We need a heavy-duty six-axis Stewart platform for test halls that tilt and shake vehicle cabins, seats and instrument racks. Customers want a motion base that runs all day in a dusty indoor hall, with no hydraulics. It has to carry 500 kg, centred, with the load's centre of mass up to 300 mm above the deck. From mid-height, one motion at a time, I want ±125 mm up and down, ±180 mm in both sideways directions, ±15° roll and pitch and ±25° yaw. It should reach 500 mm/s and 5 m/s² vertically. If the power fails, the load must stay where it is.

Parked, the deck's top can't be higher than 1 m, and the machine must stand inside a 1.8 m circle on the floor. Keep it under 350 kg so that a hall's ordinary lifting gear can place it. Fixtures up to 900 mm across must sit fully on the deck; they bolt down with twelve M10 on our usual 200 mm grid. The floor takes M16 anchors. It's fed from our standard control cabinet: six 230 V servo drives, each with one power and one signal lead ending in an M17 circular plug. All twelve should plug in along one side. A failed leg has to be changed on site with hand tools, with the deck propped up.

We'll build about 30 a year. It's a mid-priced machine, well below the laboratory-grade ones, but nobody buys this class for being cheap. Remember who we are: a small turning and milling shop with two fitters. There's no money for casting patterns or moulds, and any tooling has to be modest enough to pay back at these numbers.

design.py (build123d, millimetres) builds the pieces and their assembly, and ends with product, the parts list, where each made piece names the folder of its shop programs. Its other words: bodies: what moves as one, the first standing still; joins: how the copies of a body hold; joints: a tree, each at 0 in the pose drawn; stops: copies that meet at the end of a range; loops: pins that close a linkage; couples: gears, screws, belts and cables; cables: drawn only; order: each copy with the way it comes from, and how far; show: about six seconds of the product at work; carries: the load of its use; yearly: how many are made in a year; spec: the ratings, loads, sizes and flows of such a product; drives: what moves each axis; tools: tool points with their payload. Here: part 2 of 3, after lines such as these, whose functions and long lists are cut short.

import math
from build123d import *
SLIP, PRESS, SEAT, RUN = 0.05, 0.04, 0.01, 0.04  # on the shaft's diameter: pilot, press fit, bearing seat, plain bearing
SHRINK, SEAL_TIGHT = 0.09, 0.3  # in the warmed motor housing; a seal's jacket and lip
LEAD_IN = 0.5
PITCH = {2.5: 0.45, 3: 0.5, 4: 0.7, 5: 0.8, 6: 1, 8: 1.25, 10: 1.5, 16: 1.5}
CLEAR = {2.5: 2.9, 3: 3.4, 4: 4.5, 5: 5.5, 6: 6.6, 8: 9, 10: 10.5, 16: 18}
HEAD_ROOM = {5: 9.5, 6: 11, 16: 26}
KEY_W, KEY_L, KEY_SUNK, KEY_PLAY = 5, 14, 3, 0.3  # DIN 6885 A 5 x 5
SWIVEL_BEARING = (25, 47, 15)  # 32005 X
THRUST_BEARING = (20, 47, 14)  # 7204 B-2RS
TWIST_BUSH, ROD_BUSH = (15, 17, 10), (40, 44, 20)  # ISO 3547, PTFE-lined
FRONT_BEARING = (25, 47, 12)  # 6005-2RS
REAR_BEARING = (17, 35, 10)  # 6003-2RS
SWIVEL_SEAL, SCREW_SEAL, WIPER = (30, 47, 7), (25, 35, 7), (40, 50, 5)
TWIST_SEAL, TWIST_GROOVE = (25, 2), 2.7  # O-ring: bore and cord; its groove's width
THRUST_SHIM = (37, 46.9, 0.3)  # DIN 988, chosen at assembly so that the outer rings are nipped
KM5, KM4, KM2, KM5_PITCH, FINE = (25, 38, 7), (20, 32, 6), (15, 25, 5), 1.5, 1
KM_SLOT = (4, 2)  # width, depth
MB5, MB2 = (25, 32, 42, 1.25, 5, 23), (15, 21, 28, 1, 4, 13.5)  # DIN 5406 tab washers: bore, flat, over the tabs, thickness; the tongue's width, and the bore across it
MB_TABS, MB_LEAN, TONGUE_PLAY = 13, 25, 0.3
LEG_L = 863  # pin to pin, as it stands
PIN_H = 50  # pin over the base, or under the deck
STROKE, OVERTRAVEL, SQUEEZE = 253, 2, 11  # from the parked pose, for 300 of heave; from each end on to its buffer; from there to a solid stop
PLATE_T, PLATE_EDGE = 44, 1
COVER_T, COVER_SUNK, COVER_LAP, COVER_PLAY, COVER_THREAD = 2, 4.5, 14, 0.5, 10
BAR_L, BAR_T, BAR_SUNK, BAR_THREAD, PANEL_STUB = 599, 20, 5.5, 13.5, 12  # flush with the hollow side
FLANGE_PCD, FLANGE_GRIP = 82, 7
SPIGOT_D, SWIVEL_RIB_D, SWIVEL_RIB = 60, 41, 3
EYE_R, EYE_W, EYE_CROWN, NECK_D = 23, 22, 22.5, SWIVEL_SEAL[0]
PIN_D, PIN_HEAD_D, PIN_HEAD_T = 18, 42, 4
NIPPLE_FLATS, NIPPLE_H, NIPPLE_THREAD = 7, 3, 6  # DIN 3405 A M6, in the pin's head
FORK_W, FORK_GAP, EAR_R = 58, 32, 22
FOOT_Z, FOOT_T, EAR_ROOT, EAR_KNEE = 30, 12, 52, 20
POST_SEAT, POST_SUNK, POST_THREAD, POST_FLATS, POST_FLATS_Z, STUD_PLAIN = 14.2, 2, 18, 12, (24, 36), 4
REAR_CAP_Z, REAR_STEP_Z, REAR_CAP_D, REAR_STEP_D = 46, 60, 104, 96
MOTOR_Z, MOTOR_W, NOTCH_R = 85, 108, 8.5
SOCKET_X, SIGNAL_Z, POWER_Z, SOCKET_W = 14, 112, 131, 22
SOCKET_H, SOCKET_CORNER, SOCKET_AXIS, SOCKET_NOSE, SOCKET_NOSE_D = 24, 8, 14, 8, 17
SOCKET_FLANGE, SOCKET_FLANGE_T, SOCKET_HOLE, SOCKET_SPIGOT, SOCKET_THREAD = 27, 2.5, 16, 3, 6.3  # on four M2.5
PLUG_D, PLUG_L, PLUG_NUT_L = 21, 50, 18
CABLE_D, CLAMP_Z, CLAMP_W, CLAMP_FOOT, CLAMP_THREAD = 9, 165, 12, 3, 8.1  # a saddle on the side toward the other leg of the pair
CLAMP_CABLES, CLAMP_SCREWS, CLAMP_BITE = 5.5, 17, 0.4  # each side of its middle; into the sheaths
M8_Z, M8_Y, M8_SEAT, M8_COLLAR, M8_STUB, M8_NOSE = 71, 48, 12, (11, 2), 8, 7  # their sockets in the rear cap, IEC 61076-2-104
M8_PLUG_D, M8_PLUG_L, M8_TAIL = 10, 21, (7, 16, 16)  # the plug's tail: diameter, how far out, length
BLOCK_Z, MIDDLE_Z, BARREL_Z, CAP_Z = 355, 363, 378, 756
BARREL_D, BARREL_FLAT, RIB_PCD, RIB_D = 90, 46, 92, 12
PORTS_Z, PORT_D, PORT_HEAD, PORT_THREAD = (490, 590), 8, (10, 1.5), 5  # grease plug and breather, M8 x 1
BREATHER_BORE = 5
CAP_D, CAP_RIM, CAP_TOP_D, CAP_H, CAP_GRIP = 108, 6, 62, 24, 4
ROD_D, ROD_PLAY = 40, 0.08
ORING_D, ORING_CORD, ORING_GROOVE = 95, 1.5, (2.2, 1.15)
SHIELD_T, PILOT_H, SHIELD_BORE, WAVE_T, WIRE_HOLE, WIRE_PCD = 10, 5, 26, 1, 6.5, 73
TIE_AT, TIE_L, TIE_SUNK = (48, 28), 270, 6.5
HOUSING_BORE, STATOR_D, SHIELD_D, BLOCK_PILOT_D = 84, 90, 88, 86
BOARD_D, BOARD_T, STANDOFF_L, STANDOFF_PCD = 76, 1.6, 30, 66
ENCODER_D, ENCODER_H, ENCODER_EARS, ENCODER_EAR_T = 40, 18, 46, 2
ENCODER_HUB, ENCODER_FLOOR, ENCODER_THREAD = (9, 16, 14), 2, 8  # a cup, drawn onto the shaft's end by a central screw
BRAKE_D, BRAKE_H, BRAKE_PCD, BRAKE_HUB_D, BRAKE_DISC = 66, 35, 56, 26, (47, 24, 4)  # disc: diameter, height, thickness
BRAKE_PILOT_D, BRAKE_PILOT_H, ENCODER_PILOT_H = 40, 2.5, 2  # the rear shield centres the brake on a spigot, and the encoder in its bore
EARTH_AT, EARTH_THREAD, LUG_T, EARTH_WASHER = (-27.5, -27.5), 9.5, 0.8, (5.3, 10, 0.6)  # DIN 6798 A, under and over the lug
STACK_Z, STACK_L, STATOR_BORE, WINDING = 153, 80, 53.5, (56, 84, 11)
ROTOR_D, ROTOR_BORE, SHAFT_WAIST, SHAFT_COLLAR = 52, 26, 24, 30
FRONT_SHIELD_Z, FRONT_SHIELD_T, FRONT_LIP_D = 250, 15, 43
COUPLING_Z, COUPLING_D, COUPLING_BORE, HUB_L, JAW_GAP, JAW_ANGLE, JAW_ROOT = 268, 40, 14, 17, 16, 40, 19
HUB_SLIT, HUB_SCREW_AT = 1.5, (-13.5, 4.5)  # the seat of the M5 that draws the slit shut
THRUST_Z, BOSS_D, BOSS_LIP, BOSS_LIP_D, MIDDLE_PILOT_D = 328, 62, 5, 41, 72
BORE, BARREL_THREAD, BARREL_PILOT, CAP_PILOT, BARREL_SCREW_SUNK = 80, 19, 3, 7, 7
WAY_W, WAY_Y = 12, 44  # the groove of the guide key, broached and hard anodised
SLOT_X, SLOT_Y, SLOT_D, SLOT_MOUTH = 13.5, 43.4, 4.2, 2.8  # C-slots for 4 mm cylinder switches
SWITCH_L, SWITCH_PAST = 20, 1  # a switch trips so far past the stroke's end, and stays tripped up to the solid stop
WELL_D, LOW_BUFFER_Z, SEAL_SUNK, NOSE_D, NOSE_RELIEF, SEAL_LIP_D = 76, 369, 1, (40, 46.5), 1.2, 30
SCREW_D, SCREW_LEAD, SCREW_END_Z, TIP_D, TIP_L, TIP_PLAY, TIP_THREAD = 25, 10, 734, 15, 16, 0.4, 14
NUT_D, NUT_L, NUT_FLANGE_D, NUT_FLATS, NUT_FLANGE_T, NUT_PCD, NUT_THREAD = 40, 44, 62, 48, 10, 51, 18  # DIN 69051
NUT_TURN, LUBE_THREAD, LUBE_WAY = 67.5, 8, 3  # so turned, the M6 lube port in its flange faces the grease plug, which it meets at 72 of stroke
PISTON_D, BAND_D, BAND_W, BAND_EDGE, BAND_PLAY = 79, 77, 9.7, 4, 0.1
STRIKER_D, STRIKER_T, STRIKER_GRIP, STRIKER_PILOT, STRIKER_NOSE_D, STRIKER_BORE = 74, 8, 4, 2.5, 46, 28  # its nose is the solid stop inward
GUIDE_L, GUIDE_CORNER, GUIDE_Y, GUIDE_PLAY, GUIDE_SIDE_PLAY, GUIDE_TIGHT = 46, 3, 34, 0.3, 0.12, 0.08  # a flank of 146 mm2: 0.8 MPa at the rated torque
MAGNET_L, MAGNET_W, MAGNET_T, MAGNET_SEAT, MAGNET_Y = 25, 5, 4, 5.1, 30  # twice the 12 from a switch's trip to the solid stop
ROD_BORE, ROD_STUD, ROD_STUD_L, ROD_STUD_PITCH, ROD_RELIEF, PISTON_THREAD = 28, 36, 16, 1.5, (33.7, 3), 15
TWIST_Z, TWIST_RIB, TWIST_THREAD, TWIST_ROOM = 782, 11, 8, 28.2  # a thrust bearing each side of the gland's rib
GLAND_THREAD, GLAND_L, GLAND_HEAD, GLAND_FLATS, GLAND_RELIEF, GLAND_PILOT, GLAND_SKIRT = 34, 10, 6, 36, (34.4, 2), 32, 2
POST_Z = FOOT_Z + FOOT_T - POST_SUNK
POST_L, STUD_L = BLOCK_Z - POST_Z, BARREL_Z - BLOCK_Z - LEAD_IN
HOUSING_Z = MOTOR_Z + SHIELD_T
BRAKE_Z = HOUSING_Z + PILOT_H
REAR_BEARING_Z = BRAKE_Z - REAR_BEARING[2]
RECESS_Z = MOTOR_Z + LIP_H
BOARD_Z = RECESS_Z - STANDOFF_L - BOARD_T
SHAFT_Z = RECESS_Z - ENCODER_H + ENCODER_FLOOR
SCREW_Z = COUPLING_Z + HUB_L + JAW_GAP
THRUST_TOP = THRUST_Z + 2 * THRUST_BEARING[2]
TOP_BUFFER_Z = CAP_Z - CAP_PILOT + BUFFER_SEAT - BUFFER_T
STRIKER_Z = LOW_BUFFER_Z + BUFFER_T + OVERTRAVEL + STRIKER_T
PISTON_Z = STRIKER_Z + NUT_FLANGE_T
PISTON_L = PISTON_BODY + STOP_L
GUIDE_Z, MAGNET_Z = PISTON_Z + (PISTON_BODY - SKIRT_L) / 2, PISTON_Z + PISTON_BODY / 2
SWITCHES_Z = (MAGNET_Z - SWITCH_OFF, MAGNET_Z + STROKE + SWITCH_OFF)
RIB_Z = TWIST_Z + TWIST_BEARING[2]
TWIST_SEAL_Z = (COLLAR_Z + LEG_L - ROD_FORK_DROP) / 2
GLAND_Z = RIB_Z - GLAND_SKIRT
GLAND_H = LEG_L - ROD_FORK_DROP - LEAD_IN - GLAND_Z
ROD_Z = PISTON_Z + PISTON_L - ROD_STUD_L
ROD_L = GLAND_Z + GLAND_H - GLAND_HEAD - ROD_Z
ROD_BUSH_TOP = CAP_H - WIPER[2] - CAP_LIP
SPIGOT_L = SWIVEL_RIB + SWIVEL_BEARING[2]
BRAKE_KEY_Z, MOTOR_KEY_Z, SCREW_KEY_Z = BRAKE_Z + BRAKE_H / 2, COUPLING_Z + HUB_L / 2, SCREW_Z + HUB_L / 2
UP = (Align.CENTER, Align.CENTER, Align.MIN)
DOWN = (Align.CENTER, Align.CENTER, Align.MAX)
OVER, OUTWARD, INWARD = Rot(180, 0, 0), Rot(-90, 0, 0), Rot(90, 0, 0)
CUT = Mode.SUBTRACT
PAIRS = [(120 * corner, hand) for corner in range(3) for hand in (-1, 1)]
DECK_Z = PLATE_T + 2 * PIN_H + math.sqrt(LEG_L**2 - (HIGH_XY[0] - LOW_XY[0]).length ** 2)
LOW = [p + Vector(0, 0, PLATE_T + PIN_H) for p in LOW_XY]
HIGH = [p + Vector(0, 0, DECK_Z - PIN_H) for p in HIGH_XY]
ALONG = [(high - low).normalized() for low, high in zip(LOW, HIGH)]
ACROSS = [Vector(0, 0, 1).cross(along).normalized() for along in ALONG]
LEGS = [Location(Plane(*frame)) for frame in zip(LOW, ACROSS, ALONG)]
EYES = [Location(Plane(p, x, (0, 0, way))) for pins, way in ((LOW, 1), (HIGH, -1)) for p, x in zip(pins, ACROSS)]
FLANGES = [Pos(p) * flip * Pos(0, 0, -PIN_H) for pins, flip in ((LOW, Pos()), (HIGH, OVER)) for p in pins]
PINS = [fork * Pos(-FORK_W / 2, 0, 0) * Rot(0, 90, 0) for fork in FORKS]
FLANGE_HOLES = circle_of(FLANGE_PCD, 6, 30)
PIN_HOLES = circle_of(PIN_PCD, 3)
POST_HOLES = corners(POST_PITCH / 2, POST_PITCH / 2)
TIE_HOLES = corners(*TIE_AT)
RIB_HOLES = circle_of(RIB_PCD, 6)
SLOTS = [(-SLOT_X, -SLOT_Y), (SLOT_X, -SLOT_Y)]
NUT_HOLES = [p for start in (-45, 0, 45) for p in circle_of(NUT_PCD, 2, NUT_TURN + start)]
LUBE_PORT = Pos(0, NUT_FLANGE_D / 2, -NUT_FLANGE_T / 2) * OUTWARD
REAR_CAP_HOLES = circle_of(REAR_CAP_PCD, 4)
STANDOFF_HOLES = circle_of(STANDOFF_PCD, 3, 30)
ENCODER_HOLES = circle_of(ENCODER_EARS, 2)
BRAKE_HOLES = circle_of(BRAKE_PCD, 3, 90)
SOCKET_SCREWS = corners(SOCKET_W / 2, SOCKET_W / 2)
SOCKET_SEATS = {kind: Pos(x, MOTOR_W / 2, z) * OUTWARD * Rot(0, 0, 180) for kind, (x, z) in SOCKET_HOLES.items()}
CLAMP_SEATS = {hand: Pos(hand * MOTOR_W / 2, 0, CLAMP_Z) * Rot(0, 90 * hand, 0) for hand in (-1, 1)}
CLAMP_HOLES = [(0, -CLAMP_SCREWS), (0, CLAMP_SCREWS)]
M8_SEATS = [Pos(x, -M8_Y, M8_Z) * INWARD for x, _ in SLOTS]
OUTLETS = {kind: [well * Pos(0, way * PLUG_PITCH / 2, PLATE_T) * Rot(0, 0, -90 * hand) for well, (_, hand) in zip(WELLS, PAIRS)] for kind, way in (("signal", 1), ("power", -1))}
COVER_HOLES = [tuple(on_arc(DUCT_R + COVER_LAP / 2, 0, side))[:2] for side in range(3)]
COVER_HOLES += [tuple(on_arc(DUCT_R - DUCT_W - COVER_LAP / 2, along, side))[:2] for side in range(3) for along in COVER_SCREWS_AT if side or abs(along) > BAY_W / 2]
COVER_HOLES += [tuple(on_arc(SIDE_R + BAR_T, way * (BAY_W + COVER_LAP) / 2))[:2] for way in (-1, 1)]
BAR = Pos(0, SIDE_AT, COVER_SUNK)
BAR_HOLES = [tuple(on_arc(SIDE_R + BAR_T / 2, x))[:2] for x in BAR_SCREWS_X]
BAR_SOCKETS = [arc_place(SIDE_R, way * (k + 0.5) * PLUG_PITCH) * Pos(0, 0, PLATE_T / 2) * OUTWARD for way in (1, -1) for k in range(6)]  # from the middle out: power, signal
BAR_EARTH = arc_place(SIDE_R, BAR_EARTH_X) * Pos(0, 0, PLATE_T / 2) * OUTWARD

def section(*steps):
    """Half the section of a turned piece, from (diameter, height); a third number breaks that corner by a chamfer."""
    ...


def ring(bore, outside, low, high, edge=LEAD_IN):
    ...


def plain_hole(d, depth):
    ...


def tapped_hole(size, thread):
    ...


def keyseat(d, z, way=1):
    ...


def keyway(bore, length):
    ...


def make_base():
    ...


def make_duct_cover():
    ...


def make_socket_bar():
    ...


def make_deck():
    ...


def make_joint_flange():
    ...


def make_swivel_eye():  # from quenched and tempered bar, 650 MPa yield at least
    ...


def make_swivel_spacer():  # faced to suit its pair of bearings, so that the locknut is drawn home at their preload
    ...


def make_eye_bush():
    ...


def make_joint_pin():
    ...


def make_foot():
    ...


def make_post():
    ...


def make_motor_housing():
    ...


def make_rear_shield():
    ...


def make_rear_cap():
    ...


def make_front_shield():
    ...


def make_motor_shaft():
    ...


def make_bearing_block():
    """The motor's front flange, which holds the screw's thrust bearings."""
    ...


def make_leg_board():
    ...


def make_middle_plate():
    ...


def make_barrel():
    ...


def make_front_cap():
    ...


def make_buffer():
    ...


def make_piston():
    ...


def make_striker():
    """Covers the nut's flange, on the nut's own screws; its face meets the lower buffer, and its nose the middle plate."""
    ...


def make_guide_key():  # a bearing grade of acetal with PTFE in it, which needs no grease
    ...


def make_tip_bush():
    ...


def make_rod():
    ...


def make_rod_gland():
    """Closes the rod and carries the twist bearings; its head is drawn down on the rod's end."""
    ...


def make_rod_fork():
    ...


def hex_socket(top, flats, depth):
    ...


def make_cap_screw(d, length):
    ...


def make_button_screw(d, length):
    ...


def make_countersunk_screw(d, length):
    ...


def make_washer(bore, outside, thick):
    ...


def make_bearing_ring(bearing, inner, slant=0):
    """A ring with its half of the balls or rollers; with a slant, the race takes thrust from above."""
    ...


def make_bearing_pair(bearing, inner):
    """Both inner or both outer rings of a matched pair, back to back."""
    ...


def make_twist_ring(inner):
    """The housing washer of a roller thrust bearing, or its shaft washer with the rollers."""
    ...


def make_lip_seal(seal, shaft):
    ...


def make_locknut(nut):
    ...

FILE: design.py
def make_tab_washer(washer, nut):
    """Its tongue lies in the stem's slot; one tab is drawn as it is bent into a slot of the tightened nut."""
    bore, flat, outside, thick, tongue, across = washer
    drop, floor, wide = (outside - flat) / 2 * math.tan(math.radians(MB_LEAN)), nut[1] / 2 - KM_SLOT[1], KM_SLOT[0] - TONGUE_PLAY
    tab, spread = section((flat, 0), (outside, -drop), (outside, -drop - thick), (flat, -thick)), 180 / MB_TABS
    with BuildPart() as lock:
        with BuildSketch():
            Circle(flat / 2)
            Circle(bore / 2 + SLIP, mode=CUT)
            with Locations((across - bore / 2, 0)):
                Rectangle(flat / 2 - across + bore / 2 - thick, tongue, align=(Align.MIN, Align.CENTER))
            with Locations((-floor - thick, 0)):
                Rectangle(floor + thick - bore / 2 - thick, wide, align=(Align.MIN, Align.CENTER))
        extrude(amount=-thick)
        for k in range(1, MB_TABS):
            revolve(Rot(0, 0, 180 + (2 * k - 0.5) * spread) * tab, revolution_arc=spread)
        with Locations((-floor, 0, 0)):
            Box(thick, wide, thick + nut[2] / 2, align=(Align.MAX, Align.CENTER, Align.MAX))
    return lock.part


def make_key():
    with BuildPart() as key:
        with BuildSketch():
            SlotOverall(KEY_L, KEY_W)
        extrude(amount=KEY_W)
    return key.part


def make_stator():
    bore, outside, high = WINDING
    with BuildPart() as stator:
        revolve(section((STATOR_BORE, 0), (bore, 0), (bore, -high, 3), (outside, -high, 3), (outside, 0), (STATOR_D + SHRINK, 0), (STATOR_D + SHRINK, STACK_L, 0.4),
                        (outside, STACK_L), (outside, STACK_L + high, 3), (bore, STACK_L + high, 3), (bore, STACK_L), (STATOR_BORE, STACK_L)))
    return stator.part


def make_rotor():
    with BuildPart() as rotor:
        revolve(ring(ROTOR_BORE, ROTOR_D, 0, STACK_L))
    return rotor.part


def make_brake():
    disc, low, thick = BRAKE_DISC
    bore, register = BRAKE_HUB_D + 0.2, BRAKE_PILOT_H + LEAD_IN  # its centring bore, H8
    with BuildPart() as brake:
        revolve(section((BRAKE_PILOT_D, register), (BRAKE_PILOT_D, 0, 0.3), (BRAKE_D, 0), (BRAKE_D, BRAKE_H, LEAD_IN), (bore, BRAKE_H), (bore, low + thick + 0.1), (disc + 1, low + thick + 0.1),
                        (disc + 1, low - 0.1), (bore, low - 0.1), (bore, register)))
        with Locations(*BRAKE_HOLES):
            Hole(CLEAR[4] / 2)
    return brake.part


def make_brake_disc():
    disc, low, thick = BRAKE_DISC
    bore = REAR_BEARING[0] + 2 * SEAT
    with BuildPart() as hub:
        revolve(section((bore, 0), (BRAKE_HUB_D, 0, 1.8), (BRAKE_HUB_D, low), (disc, low), (disc, low + thick), (BRAKE_HUB_D, low + thick), (BRAKE_HUB_D, BRAKE_H), (bore, BRAKE_H, LEAD_IN)))
        keyway(REAR_BEARING[0], BRAKE_H)
    return hub.part


def make_encoder():
    collar = SHIELD_BORE - 2 * SEAT  # its centring collar, g6
    with BuildPart() as encoder:
        Cylinder(ENCODER_D / 2, ENCODER_H, align=DOWN)
        with BuildSketch():
            SlotCenterToCenter(ENCODER_EARS, 8)
        extrude(amount=-ENCODER_EAR_T)
        revolve(section((0, 0), (collar, 0), (collar, ENCODER_PILOT_H, 0.3), (0, ENCODER_PILOT_H)))
        Hole((ENCODER_HUB[1] + 0.2) / 2)
        with Locations(*ENCODER_HOLES):
            Hole(CLEAR[3] / 2)
    return encoder.part


def make_encoder_hub():
    bore, outside, length = ENCODER_HUB
    with BuildPart() as hub:
        revolve(section((CLEAR[3], -ENCODER_FLOOR), (outside, -ENCODER_FLOOR), (outside, length), (bore, length, LEAD_IN), (bore, 0), (CLEAR[3], 0)))
    return hub.part


def make_coupling_hub():
    with BuildPart() as hub:
        revolve(section((COUPLING_BORE, 0, LEAD_IN), (COUPLING_D, 0, LEAD_IN), (COUPLING_D, HUB_L), (COUPLING_BORE, HUB_L)))
        for k in range(3):
            jaw = section((JAW_ROOT, HUB_L), (COUPLING_D, HUB_L), (COUPLING_D, HUB_L + JAW_GAP - 1), (JAW_ROOT, HUB_L + JAW_GAP - 1))
            revolve(Rot(0, 0, 120 * k - JAW_ANGLE / 2) * jaw, revolution_arc=JAW_ANGLE)
        keyway(COUPLING_BORE, HUB_L + JAW_GAP)
        Box(COUPLING_D, HUB_SLIT, HUB_L, align=(Align.MAX, Align.CENTER, Align.MIN), mode=CUT)
        with Locations(Pos(*HUB_SCREW_AT, HUB_L / 2) * OUTWARD):
            Cylinder(HEAD_ROOM[5] / 2, COUPLING_D, align=UP, mode=CUT)
            plain_hole(CLEAR[5], HUB_SCREW_AT[1])
            plain_hole(5, COUPLING_D)
    return hub.part


def make_spider():
    with BuildPart() as spider:
        Cylinder((JAW_ROOT - 1) / 2, JAW_GAP, align=UP)
        for k in range(6):
            leg = section((JAW_ROOT - 2, 0), (COUPLING_D - 1, 0), (COUPLING_D - 1, JAW_GAP), (JAW_ROOT - 2, JAW_GAP))
            revolve(Rot(0, 0, 60 * k + JAW_ANGLE / 2) * leg, revolution_arc=60 - JAW_ANGLE)
    return spider.part


def make_ball_screw():  # the ball track is left undrawn
    journal, shoulder, end = THRUST_BEARING[0] + SEAT, THRUST_TOP - SCREW_Z, SCREW_END_Z - SCREW_Z
    tip = end + TIP_L
    with BuildPart() as screw:
        revolve(section((0, 0), (COUPLING_BORE, 0, LEAD_IN), (COUPLING_BORE, HUB_L), (journal, HUB_L, LEAD_IN), (journal, shoulder), (SCREW_D, shoulder, LEAD_IN),
                        (SCREW_D, end), (TIP_D - SLIP, end), (TIP_D - SLIP, tip, LEAD_IN), (0, tip)))
        keyseat(COUPLING_BORE, HUB_L / 2, -1)
        with Locations((0, 0, tip)):
            tapped_hole(6, TIP_THREAD)
    return screw.part


def make_ball_nut():
    with BuildPart() as nut:
        with BuildSketch():
            Circle(NUT_FLANGE_D / 2)
            Rectangle(NUT_FLANGE_D, NUT_FLATS, NUT_TURN, mode=Mode.INTERSECT)
        extrude(amount=-NUT_FLANGE_T)
        Cylinder((NUT_D - SLIP) / 2, NUT_L, align=UP)
        Hole((SCREW_D + 0.1) / 2)
        with Locations(*NUT_HOLES):
            Hole(CLEAR[6] / 2)
        with Locations(LUBE_PORT):  # it leads to the balls, between the nut's wipers
            plain_hole(6, LUBE_THREAD)
            plain_hole(LUBE_WAY, NUT_FLANGE_D / 2)
    return nut.part


def make_guide_band():
    """Its ends lie each side of the guide key."""
    with BuildPart() as band:
        revolve(section((BAND_D, 0), (BORE - BAND_PLAY, 0), (BORE - BAND_PLAY, BAND_W), (BAND_D, BAND_W)))
        Box(WAY_W + 2, BORE, BAND_W, align=(Align.CENTER, Align.MAX, Align.MIN), mode=CUT)
    return band.part


def make_wrapped_bush(bush):
    bore, outside, length = bush
    with BuildPart() as sleeve:
        revolve(ring(bore, outside + PRESS, 0, length, 0.3))
    return sleeve.part


def make_magnet():
    with BuildPart() as magnet:
        Box(MAGNET_W, MAGNET_L, MAGNET_T, align=UP)
    return magnet.part


def make_limit_switch():
    """It drops in through the slot's mouth, and its eccentric screw clamps it there."""
    with BuildPart() as switch:
        with BuildSketch():
            Circle(SLOT_D / 2)
            Rectangle(SLOT_MOUTH, BARREL_FLAT - SLOT_Y, align=(Align.CENTER, Align.MAX))
            Rectangle(SLOT_MOUTH - SLIP, 2 * SLOT_D, mode=Mode.INTERSECT)
        extrude(amount=SWITCH_L / 2, both=True)
    return switch.part


def make_switch_socket():
    collar, high = M8_COLLAR
    with BuildPart() as socket:
        revolve(section((0, -M8_STUB), (8, -M8_STUB, LEAD_IN), (8, 0), (collar, 0), (collar, high), (8, high), (8, high + M8_NOSE + 1), (0, high + M8_NOSE + 1)))
    return socket.part


def make_switch_plug():
    """An angled M8 plug; its tail points along +y."""
    tail, out, length = M8_TAIL
    with BuildPart() as plug:
        revolve(section((8, 0), (M8_PLUG_D, 0), (M8_PLUG_D, M8_PLUG_L, 1), (0, M8_PLUG_L), (0, M8_NOSE), (8, M8_NOSE)))
        with Locations(Pos(0, 0, out) * OUTWARD):
            Cylinder(tail / 2, length, align=UP)
    return plug.part


def make_port_plug(bore=0):
    """A plug whose collar seats on the barrel; with a bore, the breather."""
    collar, high = PORT_HEAD
    with BuildPart() as plug:
        revolve(section((bore, -PORT_THREAD), (PORT_D, -PORT_THREAD, LEAD_IN), (PORT_D, 0), (collar, 0), (collar, high), (bore, high)))
        hex_socket(high, BREATHER_BORE + 0.1, 2 * high)
    return plug.part


def make_grease_nipple():
    with BuildPart() as nipple:
        with BuildSketch():
            RegularPolygon(NIPPLE_FLATS / 2, 6, major_radius=False)
        extrude(amount=NIPPLE_H)
        Cylinder(6 / 2, NIPPLE_THREAD, align=DOWN)
        revolve(section((0, 1), (2, 1), (6, NIPPLE_H), (0, NIPPLE_H)), mode=CUT)
    return nipple.part


def make_o_ring(bore, thick):  # the round cord is drawn with eight sides
    with BuildPart() as seal:
        with BuildSketch(Plane.XZ) as cord:
            with Locations(((bore + thick) / 2, 0)):
                RegularPolygon(thick / 2, 8)
        revolve(cord.sketch)
    return seal.part


def make_standoff():
    with BuildPart() as standoff:
        with BuildSketch():
            RegularPolygon(5.5 / 2, 6, major_radius=False)
        extrude(amount=-STANDOFF_L)
        Cylinder(3 / 2, 6, align=UP)
        with Locations(Pos(0, 0, -STANDOFF_L) * OVER):
            plain_hole(3, 8)
    return standoff.part


def make_earth_lug():
    with BuildPart() as lug:
        with BuildSketch():
            Circle(EARTH_WASHER[1] / 2)
            Rectangle(12, 3.5, align=(Align.MIN, Align.CENTER))
            Circle(EARTH_WASHER[0] / 2, mode=CUT)
        extrude(amount=LUG_T)
    return lug.part


def make_angled_socket():
    """M17 socket on a square flange with its gasket; its nose points along +y."""
    with BuildPart() as socket:
        with BuildSketch():
            RectangleRounded(SOCKET_W, SOCKET_W, SOCKET_CORNER)
        extrude(amount=SOCKET_H)
        chamfer(socket.faces().sort_by(Axis.Z)[-1].edges(), 1)
        with BuildSketch():
            RectangleRounded(SOCKET_FLANGE, SOCKET_FLANGE, (SOCKET_FLANGE - SOCKET_W) / 2)
            with Locations(*SOCKET_SCREWS):
                Circle(CLEAR[2.5] / 2, mode=CUT)
        extrude(amount=SOCKET_FLANGE_T)
        Cylinder(SOCKET_HOLE / 2 - SLIP, SOCKET_SPIGOT, align=DOWN)
        with Locations(Pos(0, 0, SOCKET_AXIS) * OUTWARD):
            Cylinder(SOCKET_NOSE_D / 2, SOCKET_W / 2 + SOCKET_NOSE, align=UP)
    return socket.part


def make_plug():
    with BuildPart() as plug:
        revolve(section((SOCKET_NOSE_D, 0), (PLUG_D, 0), (PLUG_D, PLUG_NUT_L), (SOCKET_NOSE_D, PLUG_NUT_L), (SOCKET_NOSE_D, PLUG_L, 2),
                        (0, PLUG_L), (0, SOCKET_NOSE), (SOCKET_NOSE_D, SOCKET_NOSE)))
    return plug.part


def make_panel_socket():
    with BuildPart() as socket:
        revolve(section((0, -PANEL_STUB), (16, -PANEL_STUB), (16, 0), (SOCKET_NOSE_D, 0), (SOCKET_NOSE_D, 15), (14, 15), (14, 6), (0, 6)))
        with BuildSketch():
            RegularPolygon(20 / 2, 6, major_radius=False)
        extrude(amount=3)
    return socket.part


def make_cable_clamp():
    with BuildPart() as saddle:
        Box(CLAMP_W, 2 * CLAMP_SCREWS + CLAMP_W, CLAMP_FOOT, align=UP)
        Box(CLAMP_W, 2 * (CLAMP_CABLES + CLAMP_FOOT) + CABLE_D, CABLE_D + CLAMP_FOOT, align=UP)
        fillet(saddle.edges().filter_by(Axis.X).group_by(Axis.Z)[-1], CABLE_D / 2 + 2)
        with BuildSketch(Plane.YZ):
            with GridLocations(2 * CLAMP_CABLES, 0, 2, 1):
                SlotOverall(2 * (CABLE_D - CLAMP_BITE), CABLE_D, 90)
        extrude(amount=CLAMP_W, both=True, mode=CUT)
        with Locations(*CLAMP_HOLES):
            Hole(CLEAR[4] / 2)
    return saddle.part


# Places within a leg, a swivel and the socket bar
def at(z, *points, way=Pos()):
    return [Pos(x, y, z) * way for x, y in points or [(0, 0)]]


def in_legs(*places):
    return [leg * place for leg in LEGS for group in places for place in group]


def in_swivels(*places):
    return [flange * place for flange in FLANGES for group in places for place in group]


def keyed(d, z, way=1):
    return [Location(Plane((way * (d / 2 - KEY_SUNK), 0, z), (0, 0, 1), (way, 0, 0)))]


SWIVEL_BEARINGS = in_swivels(at(-SWIVEL_RIB, way=OVER), at(0))
SWIVEL_LOCKS = [eye * Pos(0, 0, -PIN_H - SPIGOT_L) for eye in EYES]
HUBS = in_legs(at(COUPLING_Z), at(SCREW_Z + HUB_L, way=Rot(0, 180, 0)))
TWIST_BEARINGS = in_legs(at(RIB_Z, way=OVER), at(RIB_Z + TWIST_RIB))
SOCKETS = {kind: in_legs([seat]) for kind, seat in SOCKET_SEATS.items()}
PLUG_ON, M8_PLUG_ON = Pos(0, SOCKET_W / 2, SOCKET_AXIS) * OUTWARD, Pos(0, 0, M8_COLLAR[1] + 1)
CLAMPS = [leg * CLAMP_SEATS[hand] for leg, (_, hand) in zip(LEGS, PAIRS)]
EARTHS = [*in_legs(at(BRAKE_Z, EARTH_AT, way=Rot(0, 0, 130))), BAR_EARTH * Rot(0, 0, -90)]

if __name__ == "__main__":
    flange, eye, eye_bush, pin = make_joint_flange(), make_swivel_eye(), make_eye_bush(), make_joint_pin()
    foot, post, housing, rear_shield, rear_cap = make_foot(), make_post(), make_motor_housing(), make_rear_shield(), make_rear_cap()
    front_shield, shaft, block, board = make_front_shield(), make_motor_shaft(), make_bearing_block(), make_leg_board()
    middle, barrel, front_cap, rod_bush, buffer = make_middle_plate(), make_barrel(), make_front_cap(), make_wrapped_bush(ROD_BUSH), make_buffer()
    piston, guide, tip_bush, rod, rod_gland, fork = make_piston(), make_guide_key(), make_tip_bush(), make_rod(), make_rod_gland(), make_rod_fork()
    swivel_cone, swivel_cup = (make_bearing_ring(SWIVEL_BEARING, inner, 0.4) for inner in (True, False))
    thrust_inner, thrust_outer = (make_bearing_pair(THRUST_BEARING, inner) for inner in (True, False))
    twist_inner, twist_outer, twist_seal = make_twist_ring(True), make_twist_ring(False), make_o_ring(*TWIST_SEAL)
    front_inner, front_outer = (make_bearing_ring(FRONT_BEARING, inner) for inner in (True, False))
    rear_inner, rear_outer = (make_bearing_ring(REAR_BEARING, inner) for inner in (True, False))
    swivel_seal, screw_seal, wiper = make_lip_seal(SWIVEL_SEAL, NECK_D), make_lip_seal(SCREW_SEAL, SCREW_D), make_lip_seal(WIPER, ROD_D - ROD_PLAY)
    km5, km4, km2, key, hub, spider = make_locknut(KM5), make_locknut(KM4), make_locknut(KM2), make_key(), make_coupling_hub(), make_spider()
    stator, rotor, brake, brake_disc = make_stator(), make_rotor(), make_brake(), make_brake_disc()
    encoder, encoder_hub, wave_spring = make_encoder(), make_encoder_hub(), make_washer(REAR_BEARING[1] - 6, REAR_BEARING[1] - 0.5, WAVE_T)
    ball_screw, ball_nut, band, magnet = make_ball_screw(), make_ball_nut(), make_guide_band(), make_magnet()
    switch, breather, o_ring, standoff, lug = make_limit_switch(), make_port_plug(BREATHER_BORE), make_o_ring(ORING_D, ORING_CORD), make_standoff(), make_earth_lug()
    socket, plug, panel_socket, clamp, tip_washer = make_angled_socket(), make_plug(), make_panel_socket(), make_cable_clamp(), make_washer(6.4, 18, 1.6)
    switch_socket, switch_plug, nipple, grease_plug = make_switch_socket(), make_switch_plug(), make_grease_nipple(), make_port_plug()
    socket_screw, m3x8, m3x45, m4x45, m5x16, tie_bolt = (make_cap_screw(*size) for size in ((2.5, 8), (3, 8), (3, 45), (4, 45), (5, 16), (5, TIE_L)))
    m6x20, m6x25, pin_screw = make_cap_screw(6, 20), make_cap_screw(6, 25), make_countersunk_screw(3, 12)
    m4x10, m5x10, m6x12, nut_screw, m8x25 = (make_button_screw(*size) for size in ((4, 10), (5, 10), (6, 12), (6, 30), (8, 25)))
    shim, earth_washer, twist_bush = make_washer(*THRUST_SHIM), make_washer(*EARTH_WASHER), make_wrapped_bush(TWIST_BUSH)
    striker, spacer, mb5, mb2 = make_striker(), make_swivel_spacer(), make_tab_washer(MB5, KM5), make_tab_washer(MB2, KM2)
    assembly = Compound(children=[
        Location((0, 0, 0)) * make_base(),  # Base-1
        Location((0, 0, DECK_Z)) * make_deck(),  # Deck-1
        Location((0, 0, COVER_SUNK - COVER_T)) * make_duct_cover(),  # Duct cover-1
        BAR * make_socket_bar(),  # Socket bar-1
        BAR_EARTH * Pos(0, 0, LUG_T + 2 * EARTH_WASHER[2]) * m5x10,  # Base earth screw-1
        *[place * m4x10 for place in at(COVER_SUNK - COVER_T, *COVER_HOLES, way=OVER)],  # Cover screw
        *[place * m5x16 for place in at(PLATE_T - BAR_SUNK, *BAR_HOLES)],  # Bar screw
        *[place * panel_socket for place in BAR_SOCKETS[::2]],  # Base power socket
        *[place * panel_socket for place in BAR_SOCKETS[1::2]],  # Base signal socket
        *[place * socket for place in OUTLETS["signal"]],  # Signal outlet
        *[place * socket for place in OUTLETS["power"]],  # Power outlet
        *[place * hole * socket_screw for place in OUTLETS["signal"] + OUTLETS["power"] for hole in at(SOCKET_FLANGE_T, *SOCKET_SCREWS)],  # Outlet screw
        *[place * PLUG_ON * plug for place in OUTLETS["signal"]],  # Signal outlet plug
        *[place * PLUG_ON * plug for place in OUTLETS["power"]],  # Power outlet plug
        *[place * flange for place in FLANGES],  # Joint flange
        *[place * m6x20 for place in in_swivels(at(FLANGE_GRIP, *FLANGE_HOLES))],  # Flange screw
        *[place * swivel_cone for place in SWIVEL_BEARINGS],  # Swivel bearing cone
        *[place * swivel_cup for place in SWIVEL_BEARINGS],  # Swivel bearing cup
        *[place * swivel_seal for place in in_swivels(at(SWIVEL_BEARING[2]))],  # Swivel seal
        *[place * spacer for place in in_swivels(at(-SWIVEL_RIB))],  # Swivel spacer
        *[place * mb5 for place in SWIVEL_LOCKS],  # Swivel tab washer
        *[place * Pos(0, 0, -MB5[3]) * km5 for place in SWIVEL_LOCKS],  # Swivel locknut
        *[place * eye for place in EYES],  # Swivel eye
        *[place * Rot(0, 90 * way, 0) * Pos(0, 0, EYE_W / 2) * eye_bush for place in EYES for way in (1, -1)],  # Eye bush
        *[place * pin for place in PINS],  # Joint pin
        *[place * hole * pin_screw for place in PINS for hole in at(-PIN_HEAD_T, *PIN_HOLES, way=OVER)],  # Pin screw
        *[place * Pos(0, 0, -PIN_HEAD_T) * OVER * nipple for place in PINS],  # Grease nipple
        *[place * foot for place in LEGS],  # Foot
        *[place * m8x25 for place in in_legs(at(FOOT_Z, *POST_HOLES, way=OVER))],  # Foot screw
        *[place * post for place in in_legs(at(POST_Z, *POST_HOLES))],  # Post
        *[place * rear_cap for place in in_legs(at(REAR_CAP_Z))],  # Rear cap
        *[place * m3x45 for place in in_legs(at(REAR_CAP_Z, *REAR_CAP_HOLES, way=OVER))],  # Rear cap screw
        *[place * o_ring for place in in_legs(at(MOTOR_Z + ORING_GROOVE[1] / 2))],  # Rear cap O-ring

        *[place * switch_socket for place in in_legs(M8_SEATS)],  # Switch socket
        *[place * M8_PLUG_ON * switch_plug for place in in_legs(M8_SEATS)],  # Switch plug
        *[place * board for place in in_legs(at(BOARD_Z))],  # Leg board
        *[place * standoff for place in in_legs(at(RECESS_Z, *STANDOFF_HOLES))],  # Standoff
        *[place * m3x8 for place in in_legs(at(BOARD_Z, *STANDOFF_HOLES, way=OVER))],  # Board screw
        *[place * encoder for place in in_legs(at(RECESS_Z))],  # Encoder
        *[place * encoder_hub for place in in_legs(at(SHAFT_Z))],  # Encoder hub
        *[place * m3x8 for place in in_legs(at(SHAFT_Z - ENCODER_FLOOR, way=OVER))],  # Encoder hub screw
        *[place * m3x8 for place in in_legs(at(RECESS_Z - ENCODER_EAR_T, *ENCODER_HOLES, way=OVER))],  # Encoder screw
        *[place * rear_shield for place in in_legs(at(MOTOR_Z))],  # Rear shield
        *[place * tie_bolt for place in in_legs(at(MOTOR_Z + TIE_SUNK, *TIE_HOLES, way=OVER))],  # Tie bolt
        *[place * wave_spring for place in in_legs(at(REAR_BEARING_Z - WAVE_T))],  # Wave washer
        *[place * rear_inner for place in in_legs(at(REAR_BEARING_Z))],  # Rear bearing inner
        *[place * rear_outer for place in in_legs(at(REAR_BEARING_Z))],  # Rear bearing outer
        *[place * brake for place in in_legs(at(BRAKE_Z))],  # Brake
        *[place * brake_disc for place in in_legs(at(BRAKE_Z))],  # Brake disc
        *[place * m4x45 for place in in_legs(at(BRAKE_Z + BRAKE_H, *BRAKE_HOLES))],  # Brake screw
        *[place * Pos(0, 0, EARTH_WASHER[2]) * lug for place in EARTHS],  # Earth lug
        *[place * Pos(0, 0, z) * earth_washer for place in EARTHS for z in (0, EARTH_WASHER[2] + LUG_T)],  # Earth washer
        *[place * Pos(0, 0, LUG_T + 2 * EARTH_WASHER[2]) * m5x10 for place in EARTHS[:6]],  # Earth screw
        *[place * housing for place in in_legs(at(HOUSING_Z))],  # Motor housing
        *[place * socket for place in SOCKETS["signal"]],  # Signal socket
        *[place * socket for place in SOCKETS["power"]],  # Power socket
        *[place * hole * socket_screw for place in in_legs(SOCKET_SEATS.values()) for hole in at(SOCKET_FLANGE_T, *SOCKET_SCREWS)],  # Socket screw
        *[place * PLUG_ON * plug for place in SOCKETS["signal"]],  # Signal plug
        *[place * PLUG_ON * plug for place in SOCKETS["power"]],  # Power plug
        *[place * clamp for place in CLAMPS],  # Cable clamp
        *[place * hole * m4x10 for place in CLAMPS for hole in at(CLAMP_FOOT, *CLAMP_HOLES)],  # Clamp screw
        *[place * stator for place in in_legs(at(STACK_Z))],  # Stator
        *[place * rotor for place in in_legs(at(STACK_Z))],  # Rotor
        *[place * shaft for place in in_legs(at(SHAFT_Z))],  # Motor shaft
        *[place * key for place in in_legs(keyed(REAR_BEARING[0], BRAKE_KEY_Z), keyed(COUPLING_BORE, MOTOR_KEY_Z), keyed(COUPLING_BORE, SCREW_KEY_Z, -1))],  # Key
        *[place * front_shield for place in in_legs(at(FRONT_SHIELD_Z))],  # Front shield
        *[place * front_inner for place in in_legs(at(FRONT_SHIELD_Z))],  # Front bearing inner
        *[place * front_outer for place in in_legs(at(FRONT_SHIELD_Z))],  # Front bearing outer
        *[place * hub for place in HUBS],  # Coupling hub
        *[place * Pos(*HUB_SCREW_AT, HUB_L / 2) * OUTWARD * m5x16 for place in HUBS],  # Hub screw
        *[place * spider for place in in_legs(at(COUPLING_Z + HUB_L))],  # Coupling spider
        *[place * block for place in in_legs(at(BLOCK_Z))],  # Bearing block
        *[place * thrust_inner for place in in_legs(at(THRUST_Z))],  # Thrust bearing inner
        *[place * thrust_outer for place in in_legs(at(THRUST_Z))],  # Thrust bearing outer
        *[place * shim for place in in_legs(at(THRUST_TOP))],  # Thrust shim
        *[place * km4 for place in in_legs(at(THRUST_Z))],  # Screw locknut
        *[place * middle for place in in_legs(at(MIDDLE_Z))],  # Middle plate
        *[place * screw_seal for place in in_legs(at(LOW_BUFFER_Z - SEAL_SUNK - SCREW_SEAL[2]))],  # Screw seal
        *[place * m6x25 for place in in_legs(at(MIDDLE_Z + BARREL_SCREW_SUNK, *RIB_HOLES, way=OVER))],  # Barrel screw
        *[place * barrel for place in in_legs(at(BARREL_Z))],  # Barrel
        *[place * switch for place in in_legs(*[at(z, slot) for z, slot in zip(SWITCHES_Z, SLOTS)])],  # Limit switch
        *[place * grease_plug for place in in_legs(at(PORTS_Z[0], (0, BARREL_FLAT), way=OUTWARD))],  # Grease plug
        *[place * breather for place in in_legs(at(PORTS_Z[1], (0, BARREL_FLAT), way=OUTWARD))],  # Breather
        *[place * buffer for place in in_legs(at(LOW_BUFFER_Z), at(TOP_BUFFER_Z))],  # Buffer
        *[place * front_cap for place in in_legs(at(CAP_Z))],  # Front cap
        *[place * m6x20 for place in in_legs(at(CAP_Z + CAP_GRIP, *RIB_HOLES))],  # Front cap screw
        *[place * rod_bush for place in in_legs(at(CAP_Z + ROD_BUSH_TOP - ROD_BUSH[2]))],  # Rod bush
        *[place * wiper for place in in_legs(at(CAP_Z + CAP_H - WIPER[2]))],  # Wiper
        *[place * ball_screw for place in in_legs(at(SCREW_Z))],  # Ball screw
        *[place * ball_nut for place in in_legs(at(PISTON_Z))],  # Ball nut
        *[place * LUBE_PORT * nipple for place in in_legs(at(PISTON_Z))],  # Nut nipple
        *[place * striker for place in in_legs(at(STRIKER_Z))],  # Striker
        *[place * nut_screw for place in in_legs(at(STRIKER_Z - STRIKER_GRIP, *NUT_HOLES, way=OVER))],  # Nut screw
        *[place * tip_bush for place in in_legs(at(SCREW_END_Z))],  # Tip bush
        *[place * tip_washer for place in in_legs(at(SCREW_END_Z + TIP_L))],  # Tip washer
        *[place * m6x12 for place in in_legs(at(SCREW_END_Z + TIP_L + 1.6))],  # Tip screw
        *[place * piston for place in in_legs(at(PISTON_Z))],  # Piston
        *[place * band for place in in_legs(at(PISTON_Z + BAND_EDGE))],  # Guide band
        *[place * guide for place in in_legs(at(GUIDE_Z, (0, -GUIDE_Y), way=INWARD * Rot(0, 0, 90)))],  # Guide key
        *[place * magnet for place in in_legs(at(MAGNET_Z, (-SLOT_X, -MAGNET_Y), (SLOT_X, -MAGNET_Y), way=INWARD))],  # Magnet
        *[place * rod for place in in_legs(at(ROD_Z))],  # Rod
        *[place * rod_gland for place in in_legs(at(GLAND_Z))],  # Rod gland
        *[place * twist_inner for place in TWIST_BEARINGS],  # Twist bearing inner
        *[place * twist_outer for place in TWIST_BEARINGS],  # Twist bearing outer
        *[place * twist_bush for place in in_legs(at(RIB_Z + (TWIST_RIB - TWIST_BUSH[2]) / 2))],  # Twist bush
        *[place * twist_seal for place in in_legs(at(TWIST_SEAL_Z))],  # Twist seal
        *[place * mb2 for place in in_legs(at(TWIST_Z))],  # Twist tab washer
        *[place * km2 for place in in_legs(at(TWIST_Z - MB2[3]))],  # Twist locknut
        *[place * fork for place in in_legs(at(LEG_L))],  # Rod fork
    ])


# ---- The product

DARK, BLACK, BRIGHT, BLUE_ZINC = "#4b4b56 paint", "#35353d paint", "aluminium", "#b4b9e1 zinc"
AL, AL_STRONG, AL_EXTRUDED, CRMO, BRONZE = "aluminium 6061-T6", "aluminium 7075-T6", "aluminium 6063-T6", "alloy steel 42CrMo4", "phosphor bronze"
MOTOR_RPM, MOTOR_RATED, MOTOR_PEAK, SCREW_EFFICIENCY = 3000, 4.8, 14.3, 0.9  # N m
NEWTONS_PER_NM = 2000 * math.pi * SCREW_EFFICIENCY / SCREW_LEAD
PAYLOAD_KG = 500


def thread(male, d, pitch, start, end):
    start, end = ([0, 0, p] if isinstance(p, (int, float)) else list(p) for p in (start, end))
    return {"male": male, "d": d, "pitch": pitch, "from": start, "to": end}


def made(name, material, finish=None, **more):
    return {name: {"folder": name.lower().replace(" ", "_"), "material": material, "finish": finish or material, **more}}


def bought(names, what, **more):
    return {name: {"bought": what, **more} for name in names.split(", ")}


def unit(what, material, **parts):
    return {name.replace("_", " "): {"bought": what, "material": material, "finish": finish, "grams": grams} for name, (finish, grams) in parts.items()}


pieces = {
    **made("Base", AL, DARK), **made("Deck", AL, DARK), **made("Duct cover", "aluminium 5052-H32", BRIGHT), **made("Socket bar", AL, BRIGHT),
    **made("Joint flange", "steel C45", BLUE_ZINC), **made("Swivel eye", CRMO, BLUE_ZINC), **made("Eye bush", BRONZE, "bronze"),
    **made("Joint pin", "case-hardening steel 16MnCr5", BLUE_ZINC), **made("Foot", AL_STRONG, BRIGHT),
    **made("Post", "stainless steel 303", "stainless steel", threads=[thread(True, 10, PITCH[10], POST_L + STUD_PLAIN, POST_L + STUD_L)]),
    **made("Rear cap", AL, BLACK), **made("Rear shield", AL, BLACK), **made("Motor housing", AL_EXTRUDED, BLACK), **made("Bearing block", AL, BLACK),
    **made("Front shield", AL, BRIGHT), **made("Motor shaft", CRMO, "steel"), **made("Leg board", "FR4", "green"),
    **made("Middle plate", AL, BRIGHT, threads=[thread(False, 10, PITCH[10], (x, y, 0), (x, y, BARREL_Z - MIDDLE_Z)) for x, y in POST_HOLES]),
    **made("Barrel", AL_EXTRUDED, BRIGHT), **made("Front cap", AL, BRIGHT), **made("Striker", AL_STRONG, BRIGHT), **made("Buffer", "TPU", "#d8862a plastic"),
    **made("Piston", AL_STRONG, BRIGHT, threads=[thread(False, ROD_STUD, ROD_STUD_PITCH, PISTON_L - PISTON_THREAD, PISTON_L)]),
    **made("Guide key", "acetal (POM)", "white plastic"), **made("Tip bush", "acetal (POM)", "white plastic"),
    **made("Rod", "steel C45", "chrome", threads=[thread(True, ROD_STUD, ROD_STUD_PITCH, 0, ROD_STUD_L - 3), thread(False, GLAND_THREAD, FINE, ROD_L - GLAND_L + 2, ROD_L)]),
    **made("Rod gland", "steel C45", "nickel", threads=[thread(True, GLAND_THREAD, FINE, GLAND_H - GLAND_HEAD - GLAND_L + 1, GLAND_H - GLAND_HEAD - 2)]),
    **made("Rod fork", CRMO, "nickel"), **made("Swivel spacer", "steel C45", "steel"),
    **unit("frameless servo motor 90 x 80, 230 V 1.5 kW, 3000 rpm, 4.8 N m, 14.3 N m peak, with thermistor", "steel", Stator=("copper", 2500), Rotor=("blackened steel", 950)),
    **unit("spring-applied twin-disc holding brake 24 V 18 W, 12 N m, with centring bore", "steel", Brake=("blackened steel", 620), Brake_disc=("steel", 110)),
    **unit("multi-turn absolute kit encoder, batteryless, 23 bit, RS-485, 5 V 0.5 W, with centring collar", "PBT-GF30", Encoder=("black plastic", 45), Encoder_hub=("steel", 15)),
    **unit("ball screw 25 x 10, C5, with machined ends and seal land, and preloaded flanged nut DIN 69051 with wipers and M6 lube port", "steel", Ball_screw=("steel", 1500), Ball_nut=("steel", 400)),
    **unit("tapered roller bearing 32005 X, 25 x 47 x 15", "steel", Swivel_bearing_cone=("steel", 72), Swivel_bearing_cup=("steel", 40)),
    **unit("matched pair of sealed angular contact ball bearings 7204 B-2RS DB, greased for life, 20 x 47 x 28", "steel", Thrust_bearing_inner=("steel", 100), Thrust_bearing_outer=("steel", 120)),
    **unit("cylindrical roller thrust bearing 81102 TN, 15 x 28 x 9", "steel", Twist_bearing_inner=("steel", 15), Twist_bearing_outer=("steel", 9)),
    **bought("Twist bush", "wrapped bush ISO 3547 15 x 17 x 10, PTFE-lined bronze", material="phosphor bronze", finish="bronze", grams=4),
    **bought("Rod bush", "wrapped bush ISO 3547 40 x 44 x 20, PTFE-lined bronze", material="phosphor bronze", finish="bronze", grams=44),
    **bought("Front bearing inner, Front bearing outer", "BEARING 6005"), **bought("Rear bearing inner, Rear bearing outer", "BEARING 6003"),
    **bought("Wave washer", "wave washer 29 x 34.5 for a 6003 bearing, free height 2.5", material="spring steel", finish="blackened steel", grams=1),  # drawn flat, as high as it is fitted
    **bought("Swivel seal", "shaft seal 30 x 47 x 7 NBR", material="rubber NBR", finish="black rubber", grams=10),
    **bought("Screw seal", "shaft seal 25 x 35 x 7 NBR", material="rubber NBR", finish="black rubber", grams=7),
    **bought("Wiper", "rod wiper seal 40 x 50 x 5, polyurethane in a steel case", material="TPU", finish="#d8d8d8 plastic", grams=6),
    **bought("Thrust shim", "shim ring DIN 988 37 x 47 x 0.3", material="steel", finish="steel", grams=1.5),
    **bought("Rear cap O-ring", f"ORING {ORING_D}x{ORING_CORD}"), **bought("Twist seal", f"ORING {TWIST_SEAL[0]}x{TWIST_SEAL[1]}"),
    **bought("Swivel locknut", "locknut KM5, M25 x 1.5", material="steel", finish="blackened steel", grams=25, threads=[thread(False, KM5[0], KM5_PITCH, 0, -KM5[2])]),
    **bought("Screw locknut", "locknut KM4, M20 x 1", material="steel", finish="blackened steel", grams=19, threads=[thread(False, KM4[0], FINE, 0, -KM4[2])]),
    **bought("Twist locknut", "locknut KM2, M15 x 1", material="steel", finish="blackened steel", grams=10, threads=[thread(False, KM2[0], FINE, 0, -KM2[2])]),
    **bought("Swivel tab washer", "tab washer MB5 DIN 5406, 25 x 42 x 1.25", material="steel", finish="steel", grams=6),
    **bought("Twist tab washer", "tab washer MB2 DIN 5406, 15 x 28 x 1", material="steel", finish="steel", grams=3),
    **bought("Key", f"parallel key DIN 6885 A {KEY_W} x {KEY_W} x {KEY_L}", material="steel", finish="steel", grams=2.5),
    **bought("Coupling hub", "slit clamping hub of a backlash-free jaw coupling 40 x 50, bore 14 with keyway, 21 N m, 42 N m peak", material="aluminium", finish="aluminium", grams=60,
             threads=[thread(False, 5, PITCH[5], *[(HUB_SCREW_AT[0], y, HUB_L / 2) for y in (-HUB_SLIT / 2, -14)])]),
    **bought("Coupling spider", "spider 98 Shore A for a 40 mm jaw coupling", material="TPU", finish="#c0281e plastic", grams=10),
    **bought("Guide band", "PTFE-bronze guide band 9.7 x 1.5, cut to length", material="PTFE", finish="#6b5238 plastic", grams=9, flexible=True),
    **bought("Magnet", f"NdFeB block magnet {MAGNET_L} x {MAGNET_W} x {MAGNET_T}, magnetised through its thickness", material="steel", finish="nickel", grams=4),
    **bought("Limit switch", "drop-in Hall cylinder switch for a 4 mm C-slot, 24 V PNP, normally closed, with eccentric clamp screw and three-core lead", material="PA6", finish="#c8c8cc plastic", grams=1),
    **bought("Switch plug", "angled plug M8, 3 poles, keyed, moulded on the switch's lead", material="PA6", finish="black plastic", grams=5, threads=[thread(False, 8, FINE, 0, M8_NOSE)]),
    **bought("Switch socket", "panel socket M8, 3 poles, keyed, with O-ring and leads to a JST GH plug", material="brass", finish="nickel", grams=6,
             threads=[thread(True, 8, FINE, 0, -M8_STUB), thread(True, 8, FINE, M8_COLLAR[1], M8_COLLAR[1] + M8_NOSE + 1)]),
    **bought("Breather", "sintered breather plug M8 x 1 with collar, bore 5", material="steel", finish="blackened steel", grams=2, threads=[thread(True, PORT_D, FINE, 0, -PORT_THREAD)]),
    **bought("Grease plug", "blanking plug M8 x 1 with collar", material="steel", finish="blackened steel", grams=3, threads=[thread(True, PORT_D, FINE, 0, -PORT_THREAD)]),
    **bought("Grease nipple, Nut nipple", "funnel grease nipple DIN 3405 A M6 x 1", material="steel", finish=BLUE_ZINC, grams=2, threads=[thread(True, 6, PITCH[6], 0, -NIPPLE_THREAD)]),
    **bought("Rear cap screw", "self-sealing socket screw M3 x 45", material="steel", finish="blackened steel", grams=3, threads=[thread(True, 3, PITCH[3], 18 - 45, -45)]),
    **bought("Standoff", "hexagon spacer M3 x 30, male-female", material="brass", finish="brass", grams=6,
             threads=[thread(True, 3, PITCH[3], 0, 6), thread(False, 3, PITCH[3], -STANDOFF_L, 8 - STANDOFF_L)]),
    **bought("Earth lug", "tinned ring terminal M5", material="copper", finish="nickel"),
    **bought("Earth washer", "serrated lock washer DIN 6798 A 5.3, stainless", material="stainless steel 304", finish="stainless steel", grams=0.3),  # drawn flat
    **bought("Tie bolt", f"through bolt M5 x {TIE_L}, socket head", material="steel", finish="blackened steel", grams=43, threads=[thread(True, 5, PITCH[5], 22 - TIE_L, -TIE_L)]),
    **bought("Cable clamp", "twin strain-relief saddle for two 9 mm cables", material="PA6", finish="black plastic", grams=3),
    **bought("Tip washer", "washer ISO 7093 M6, 6.4 x 18 x 1.6", material="steel", finish="zinc steel", grams=3),
    **bought("Flange screw", "ISO4762 M6x20", finish="blackened steel"), **bought("Front cap screw", "ISO4762 M6x20", finish=BLUE_ZINC),
    **bought("Barrel screw", "ISO4762 M6x25"), **bought("Nut screw", "ISO7380 M6x30"),
    **bought("Tip screw", "ISO7380 M6x12"), **bought("Bar screw, Hub screw", "ISO4762 M5x16"), **bought("Brake screw", "ISO4762 M4x45"),
    **bought("Board screw, Encoder screw, Encoder hub screw", "ISO4762 M3x8"), **bought("Foot screw", "ISO7380 M8x25", finish=BLUE_ZINC),
    **bought("Cover screw, Clamp screw", "ISO7380 M4x10"), **bought("Socket screw, Outlet screw", "ISO4762 M2.5x8"),
    **bought("Earth screw, Base earth screw", "ISO7380 M5x10"), **bought("Pin screw", "ISO10642 M3x12", finish=BLUE_ZINC),
}
pieces["Ball screw"]["threads"] = [thread(True, KM4[0], FINE, HUB_L, THRUST_Z - SCREW_Z + 2),
                                   thread(False, 6, PITCH[6], SCREW_END_Z + TIP_L - SCREW_Z, SCREW_END_Z + TIP_L - SCREW_Z - TIP_THREAD)]
pieces["Ball nut"]["threads"] = [thread(False, 6, PITCH[6], *[(LUBE_PORT * Pos(0, 0, -depth)).position for depth in (0, LUBE_THREAD)])]
for kind, rating in (("power", "3 poles and earth, 630 V 26 A"), ("signal", "12 poles, 60 V 3.6 A")):
    nose = [(0, SOCKET_W / 2 + y, SOCKET_AXIS) for y in (0, SOCKET_NOSE)]
    for socket_name, plug_name, inside, mate in (("socket", "plug", "pins", "sleeves"), ("outlet", "outlet plug", "sleeves", "pins")):  # what is live has sleeves
        pieces |= bought(f"{kind.title()} {socket_name}", f"angled {kind} socket M17 with flange and gasket, keyed, {inside}, {rating}", material="zinc", finish=BLACK, grams=55,
                         threads=[thread(True, SOCKET_NOSE_D, FINE, *nose)])
        pieces |= bought(f"{kind.title()} {plug_name}", f"{kind} plug M17, keyed, {mate}, {rating}", material="zinc", finish=BLACK, grams=50,
                         threads=[thread(False, SOCKET_NOSE_D, FINE, 0, SOCKET_NOSE)])
    pieces |= bought(f"Base {kind} socket", f"panel {kind} socket M17, keyed, pins, {rating}", material="brass", finish="nickel", grams=30, threads=[thread(True, 16, PITCH[16], 0, -PANEL_STUB)])


def of(index, *names):
    """The copies that belong to one leg or swivel; ("Post", 4) where it has several."""
    counted = [name if isinstance(name, tuple) else (name, 1) for name in names]
    return [f"{name}-{index * count + k + 1}" for name, count in counted for k in range(count)]


def pressed(index, host, *names):
    return [[copy, *of(index, host), "press"] for copy in of(index, *names)]


def put(copies, way=None, travel=30):
    return {"put": copies} if way is None else {"put": copies, "from": way, "travel": travel}


def group(name, *steps):
    return {"group": name, "steps": list(steps)}


def rings(index, bearing, k=0, count=1, parts=("inner", "outer")):
    return [f"{bearing} bearing {part}-{index * count + k + 1}" for part in parts]


def flange_parts(j):
    return of(j, "Joint flange", ("Flange screw", 6), ("Swivel bearing cup", 2), "Swivel seal")


def eye_parts(j):
    return of(j, "Swivel eye", ("Eye bush", 2), ("Swivel bearing cone", 2), "Swivel spacer", "Swivel tab washer", "Swivel locknut")


def pin_parts(j):
    return of(j, "Joint pin", ("Pin screw", 3), "Grease nipple")


def swivel_steps(j):
    up, across, parts = Vector(0, 0, 1 if j < 6 else -1), ACROSS[j % 6], ("cone", "cup")
    bushes = of(j, ("Eye bush", 2))
    return [group(f"swivel {j + 1}", put(of(j, "Joint flange")), put(rings(j, "Swivel", 1, 2, parts), up), put(of(j, "Swivel seal"), up), put(of(j, "Swivel eye"), up, 60),
                  put(of(j, "Swivel spacer"), -up), put(rings(j, "Swivel", 0, 2, parts), -up), put(of(j, "Swivel tab washer"), -up), put(of(j, "Swivel locknut"), -up),
                  put(bushes[:1], across), put(bushes[1:], -across)),
            put([f"@swivel {j + 1}"], up, 40), put(of(j, ("Flange screw", 6)), up, 40)]


def pin_steps(j):
    return [put(of(j, "Joint pin"), -ACROSS[j % 6], FORK_W + 4), put(of(j, ("Pin screw", 3), "Grease nipple"), -ACROSS[j % 6], 15)]


def earth_steps(k, way, screw):
    return [put(copies, way) for copies in ([f"Earth washer-{2 * k + 1}"], of(k, "Earth lug"), [f"Earth washer-{2 * k + 2}"], [screw])]


def facing(place, axis=(0, 0, 1)):
    return (place * Pos(axis)).position - place.position


def leg_steps(i):
    n, up, x = i + 1, ALONG[i], ACROSS[i]
    out = up.cross(x)
    keys, hubs, hub_screws = of(i, ("Key", 3)), of(i, ("Coupling hub", 2)), of(i, ("Hub screw", 2))
    buffers, side = of(i, ("Buffer", 2)), facing(CLAMPS[i])
    return [
        group(f"barrel {n}", put(of(i, "Barrel")), put(of(i, "Grease plug", "Breather"), out, 10)),
        group(f"middle plate {n}", put(of(i, "Middle plate")), put(of(i, "Screw seal"), up), put(buffers[:1], up)),
        group(f"front cap {n}", put(of(i, "Front cap")), put(of(i, "Rod bush") + buffers[1:], -up), put(of(i, "Wiper"), up)),
        group(f"block {n}", put(of(i, "Bearing block")), put(rings(i, "Thrust"), up, 40), put(of(i, "Thrust shim"), up)),
        group(f"rear shield {n}", put(of(i, "Rear shield")), put(of(i, "Wave washer"), up), put(rings(i, "Rear"), up), *earth_steps(i, up, f"Earth screw-{n}"),
              put(of(i, "Brake", "Brake disc"), up), put(of(i, ("Brake screw", 3)), up, 45)),
        # both bearings are pressed on by their inner rings, the rear one through the shield's bore and with the brake released, while the key can be seen
        group(f"rotor {n}", put(of(i, "Motor shaft")), put(of(i, "Rotor"), -up, 170), put(rings(i, "Front"), up, 40), put(keys[:2], x, 10),
              put(hubs[:1], up), put(hub_screws[:1], out, 25), put(of(i, "Coupling spider"), up), put([f"@rear shield {n}"], -up, 70)),
        # the rotor slides in through a film sleeve in the air gap, which is drawn out before the shield seats; the leads are led out through the two
        # socket holes, clipped into the sockets outside, and their slack is laid round the brake
        group(f"motor {n}", put(of(i, "Motor housing")), put(of(i, "Front shield"), -up, 180), put(of(i, "Stator"), -up, 160),
              put([f"@rotor {n}"], -up, 220), put(of(i, "Signal socket", "Power socket"), out, 15), put(of(i, ("Socket screw", 8)), out),
              put(of(i, "Encoder", "Encoder hub"), -up), put(of(i, "Encoder hub screw", ("Encoder screw", 2), ("Standoff", 3)), -up), put(of(i, "Leg board"), -up),
              put(of(i, ("Board screw", 3)), -up)),
        group(f"rear cap {n}", put(of(i, "Rear cap")), put(of(i, ("Switch socket", 2)), -out, 15)),
        group(f"gland {n}", put(of(i, "Rod gland")), put(of(i, "Twist bush"), up), put(rings(i, "Twist", 1, 2), up), put(rings(i, "Twist", 0, 2), -up)),
        group(f"fork {n}", put(of(i, "Rod fork")), put(of(i, "Twist seal"), -up, 50), put([f"@gland {n}"], -up, 50), put(of(i, "Twist tab washer"), -up),
              put(of(i, "Twist locknut"), -up)),
        group(f"leg {n}", put(of(i, "Ball screw", "Ball nut")), put(of(i, "Nut nipple"), out, 15), put(of(i, "Piston"), up, 380),
              put(of(i, "Striker"), -up, 125), put(of(i, ("Nut screw", 6)), -up, 60),
              put(of(i, "Guide key", ("Magnet", 2)), -out, 15), {"put": of(i, "Guide band"), "in_place": "wound"},
              put(of(i, "Tip bush"), up), put(of(i, "Tip washer"), up), put(of(i, "Tip screw"), up), put(of(i, "Rod"), up, 340),
              put([f"@barrel {n}"], up, 450), put([f"@middle plate {n}"], -up, 115), put(of(i, ("Barrel screw", 6)), -up, 40),
              put([f"@front cap {n}"], up, 110), put(of(i, ("Front cap screw", 6)), up, 40),
              put([f"@block {n}"], -up, 70), put(of(i, "Screw locknut"), -up), put(keys[2:], -x, 10), put(hubs[1:], -up), put(hub_screws[1:], out, 25),
              put(of(i, ("Post", 4)), -up), put([f"@motor {n}"], -up, 330), put(of(i, ("Tie bolt", 4)), -up, TIE_L + 10),
              put(of(i, "Rear cap O-ring"), -up, 40), put([f"@rear cap {n}"], -up, 50), put(of(i, ("Rear cap screw", 4)), -up, 50),
              put(of(i, "Foot"), -up), put(of(i, ("Foot screw", 4)), -up), put([f"@fork {n}"], up, 50),
              put(of(i, ("Limit switch", 2), ("Switch plug", 2)), -out, 15), put(of(i, "Signal plug", "Power plug"), up, 15),
              put(of(i, "Cable clamp"), side, 15), put(of(i, ("Clamp screw", 2)), side, 15)),
        put([f"@leg {n}"], up, 60), *pin_steps(i), put(of(i, "Signal outlet plug", "Power outlet plug"), facing(OUTLETS["power"][i], (0, 1, 0)), 15)]


def strokes(x=0, y=0, z=0, roll=0, pitch=0, yaw=0):
    """How far each leg goes out for a pose of the deck."""
    centre = Vector(0, 0, DECK_Z)
    pose = Pos(centre + Vector(x, y, z)) * Rot(roll, pitch, yaw)
    return {f"leg {i + 1}": round(((pose * Pos(HIGH[i] - centre)).position - LOW[i]).length - LEG_L, 1) for i in range(6)}


Z = Vector(0, 0, 1)
BUFFERS_AT = [-OVERTRAVEL, STROKE + OVERTRAVEL]  # the drives work from 0 to STROKE; behind a limit switch, drive and buffer stop a leg together
bodies = {"base": [], "deck": ["Deck-1", *[copy for j in range(6, 12) for copy in flange_parts(j)]]}
joins, joints, loops, couples, stops, drives = [], [], [], [], [], []
for j in range(12):
    joins += pressed(j, "Swivel eye", ("Eye bush", 2), ("Swivel bearing cone", 2)) + pressed(j, "Joint flange", ("Swivel bearing cup", 2), "Swivel seal")
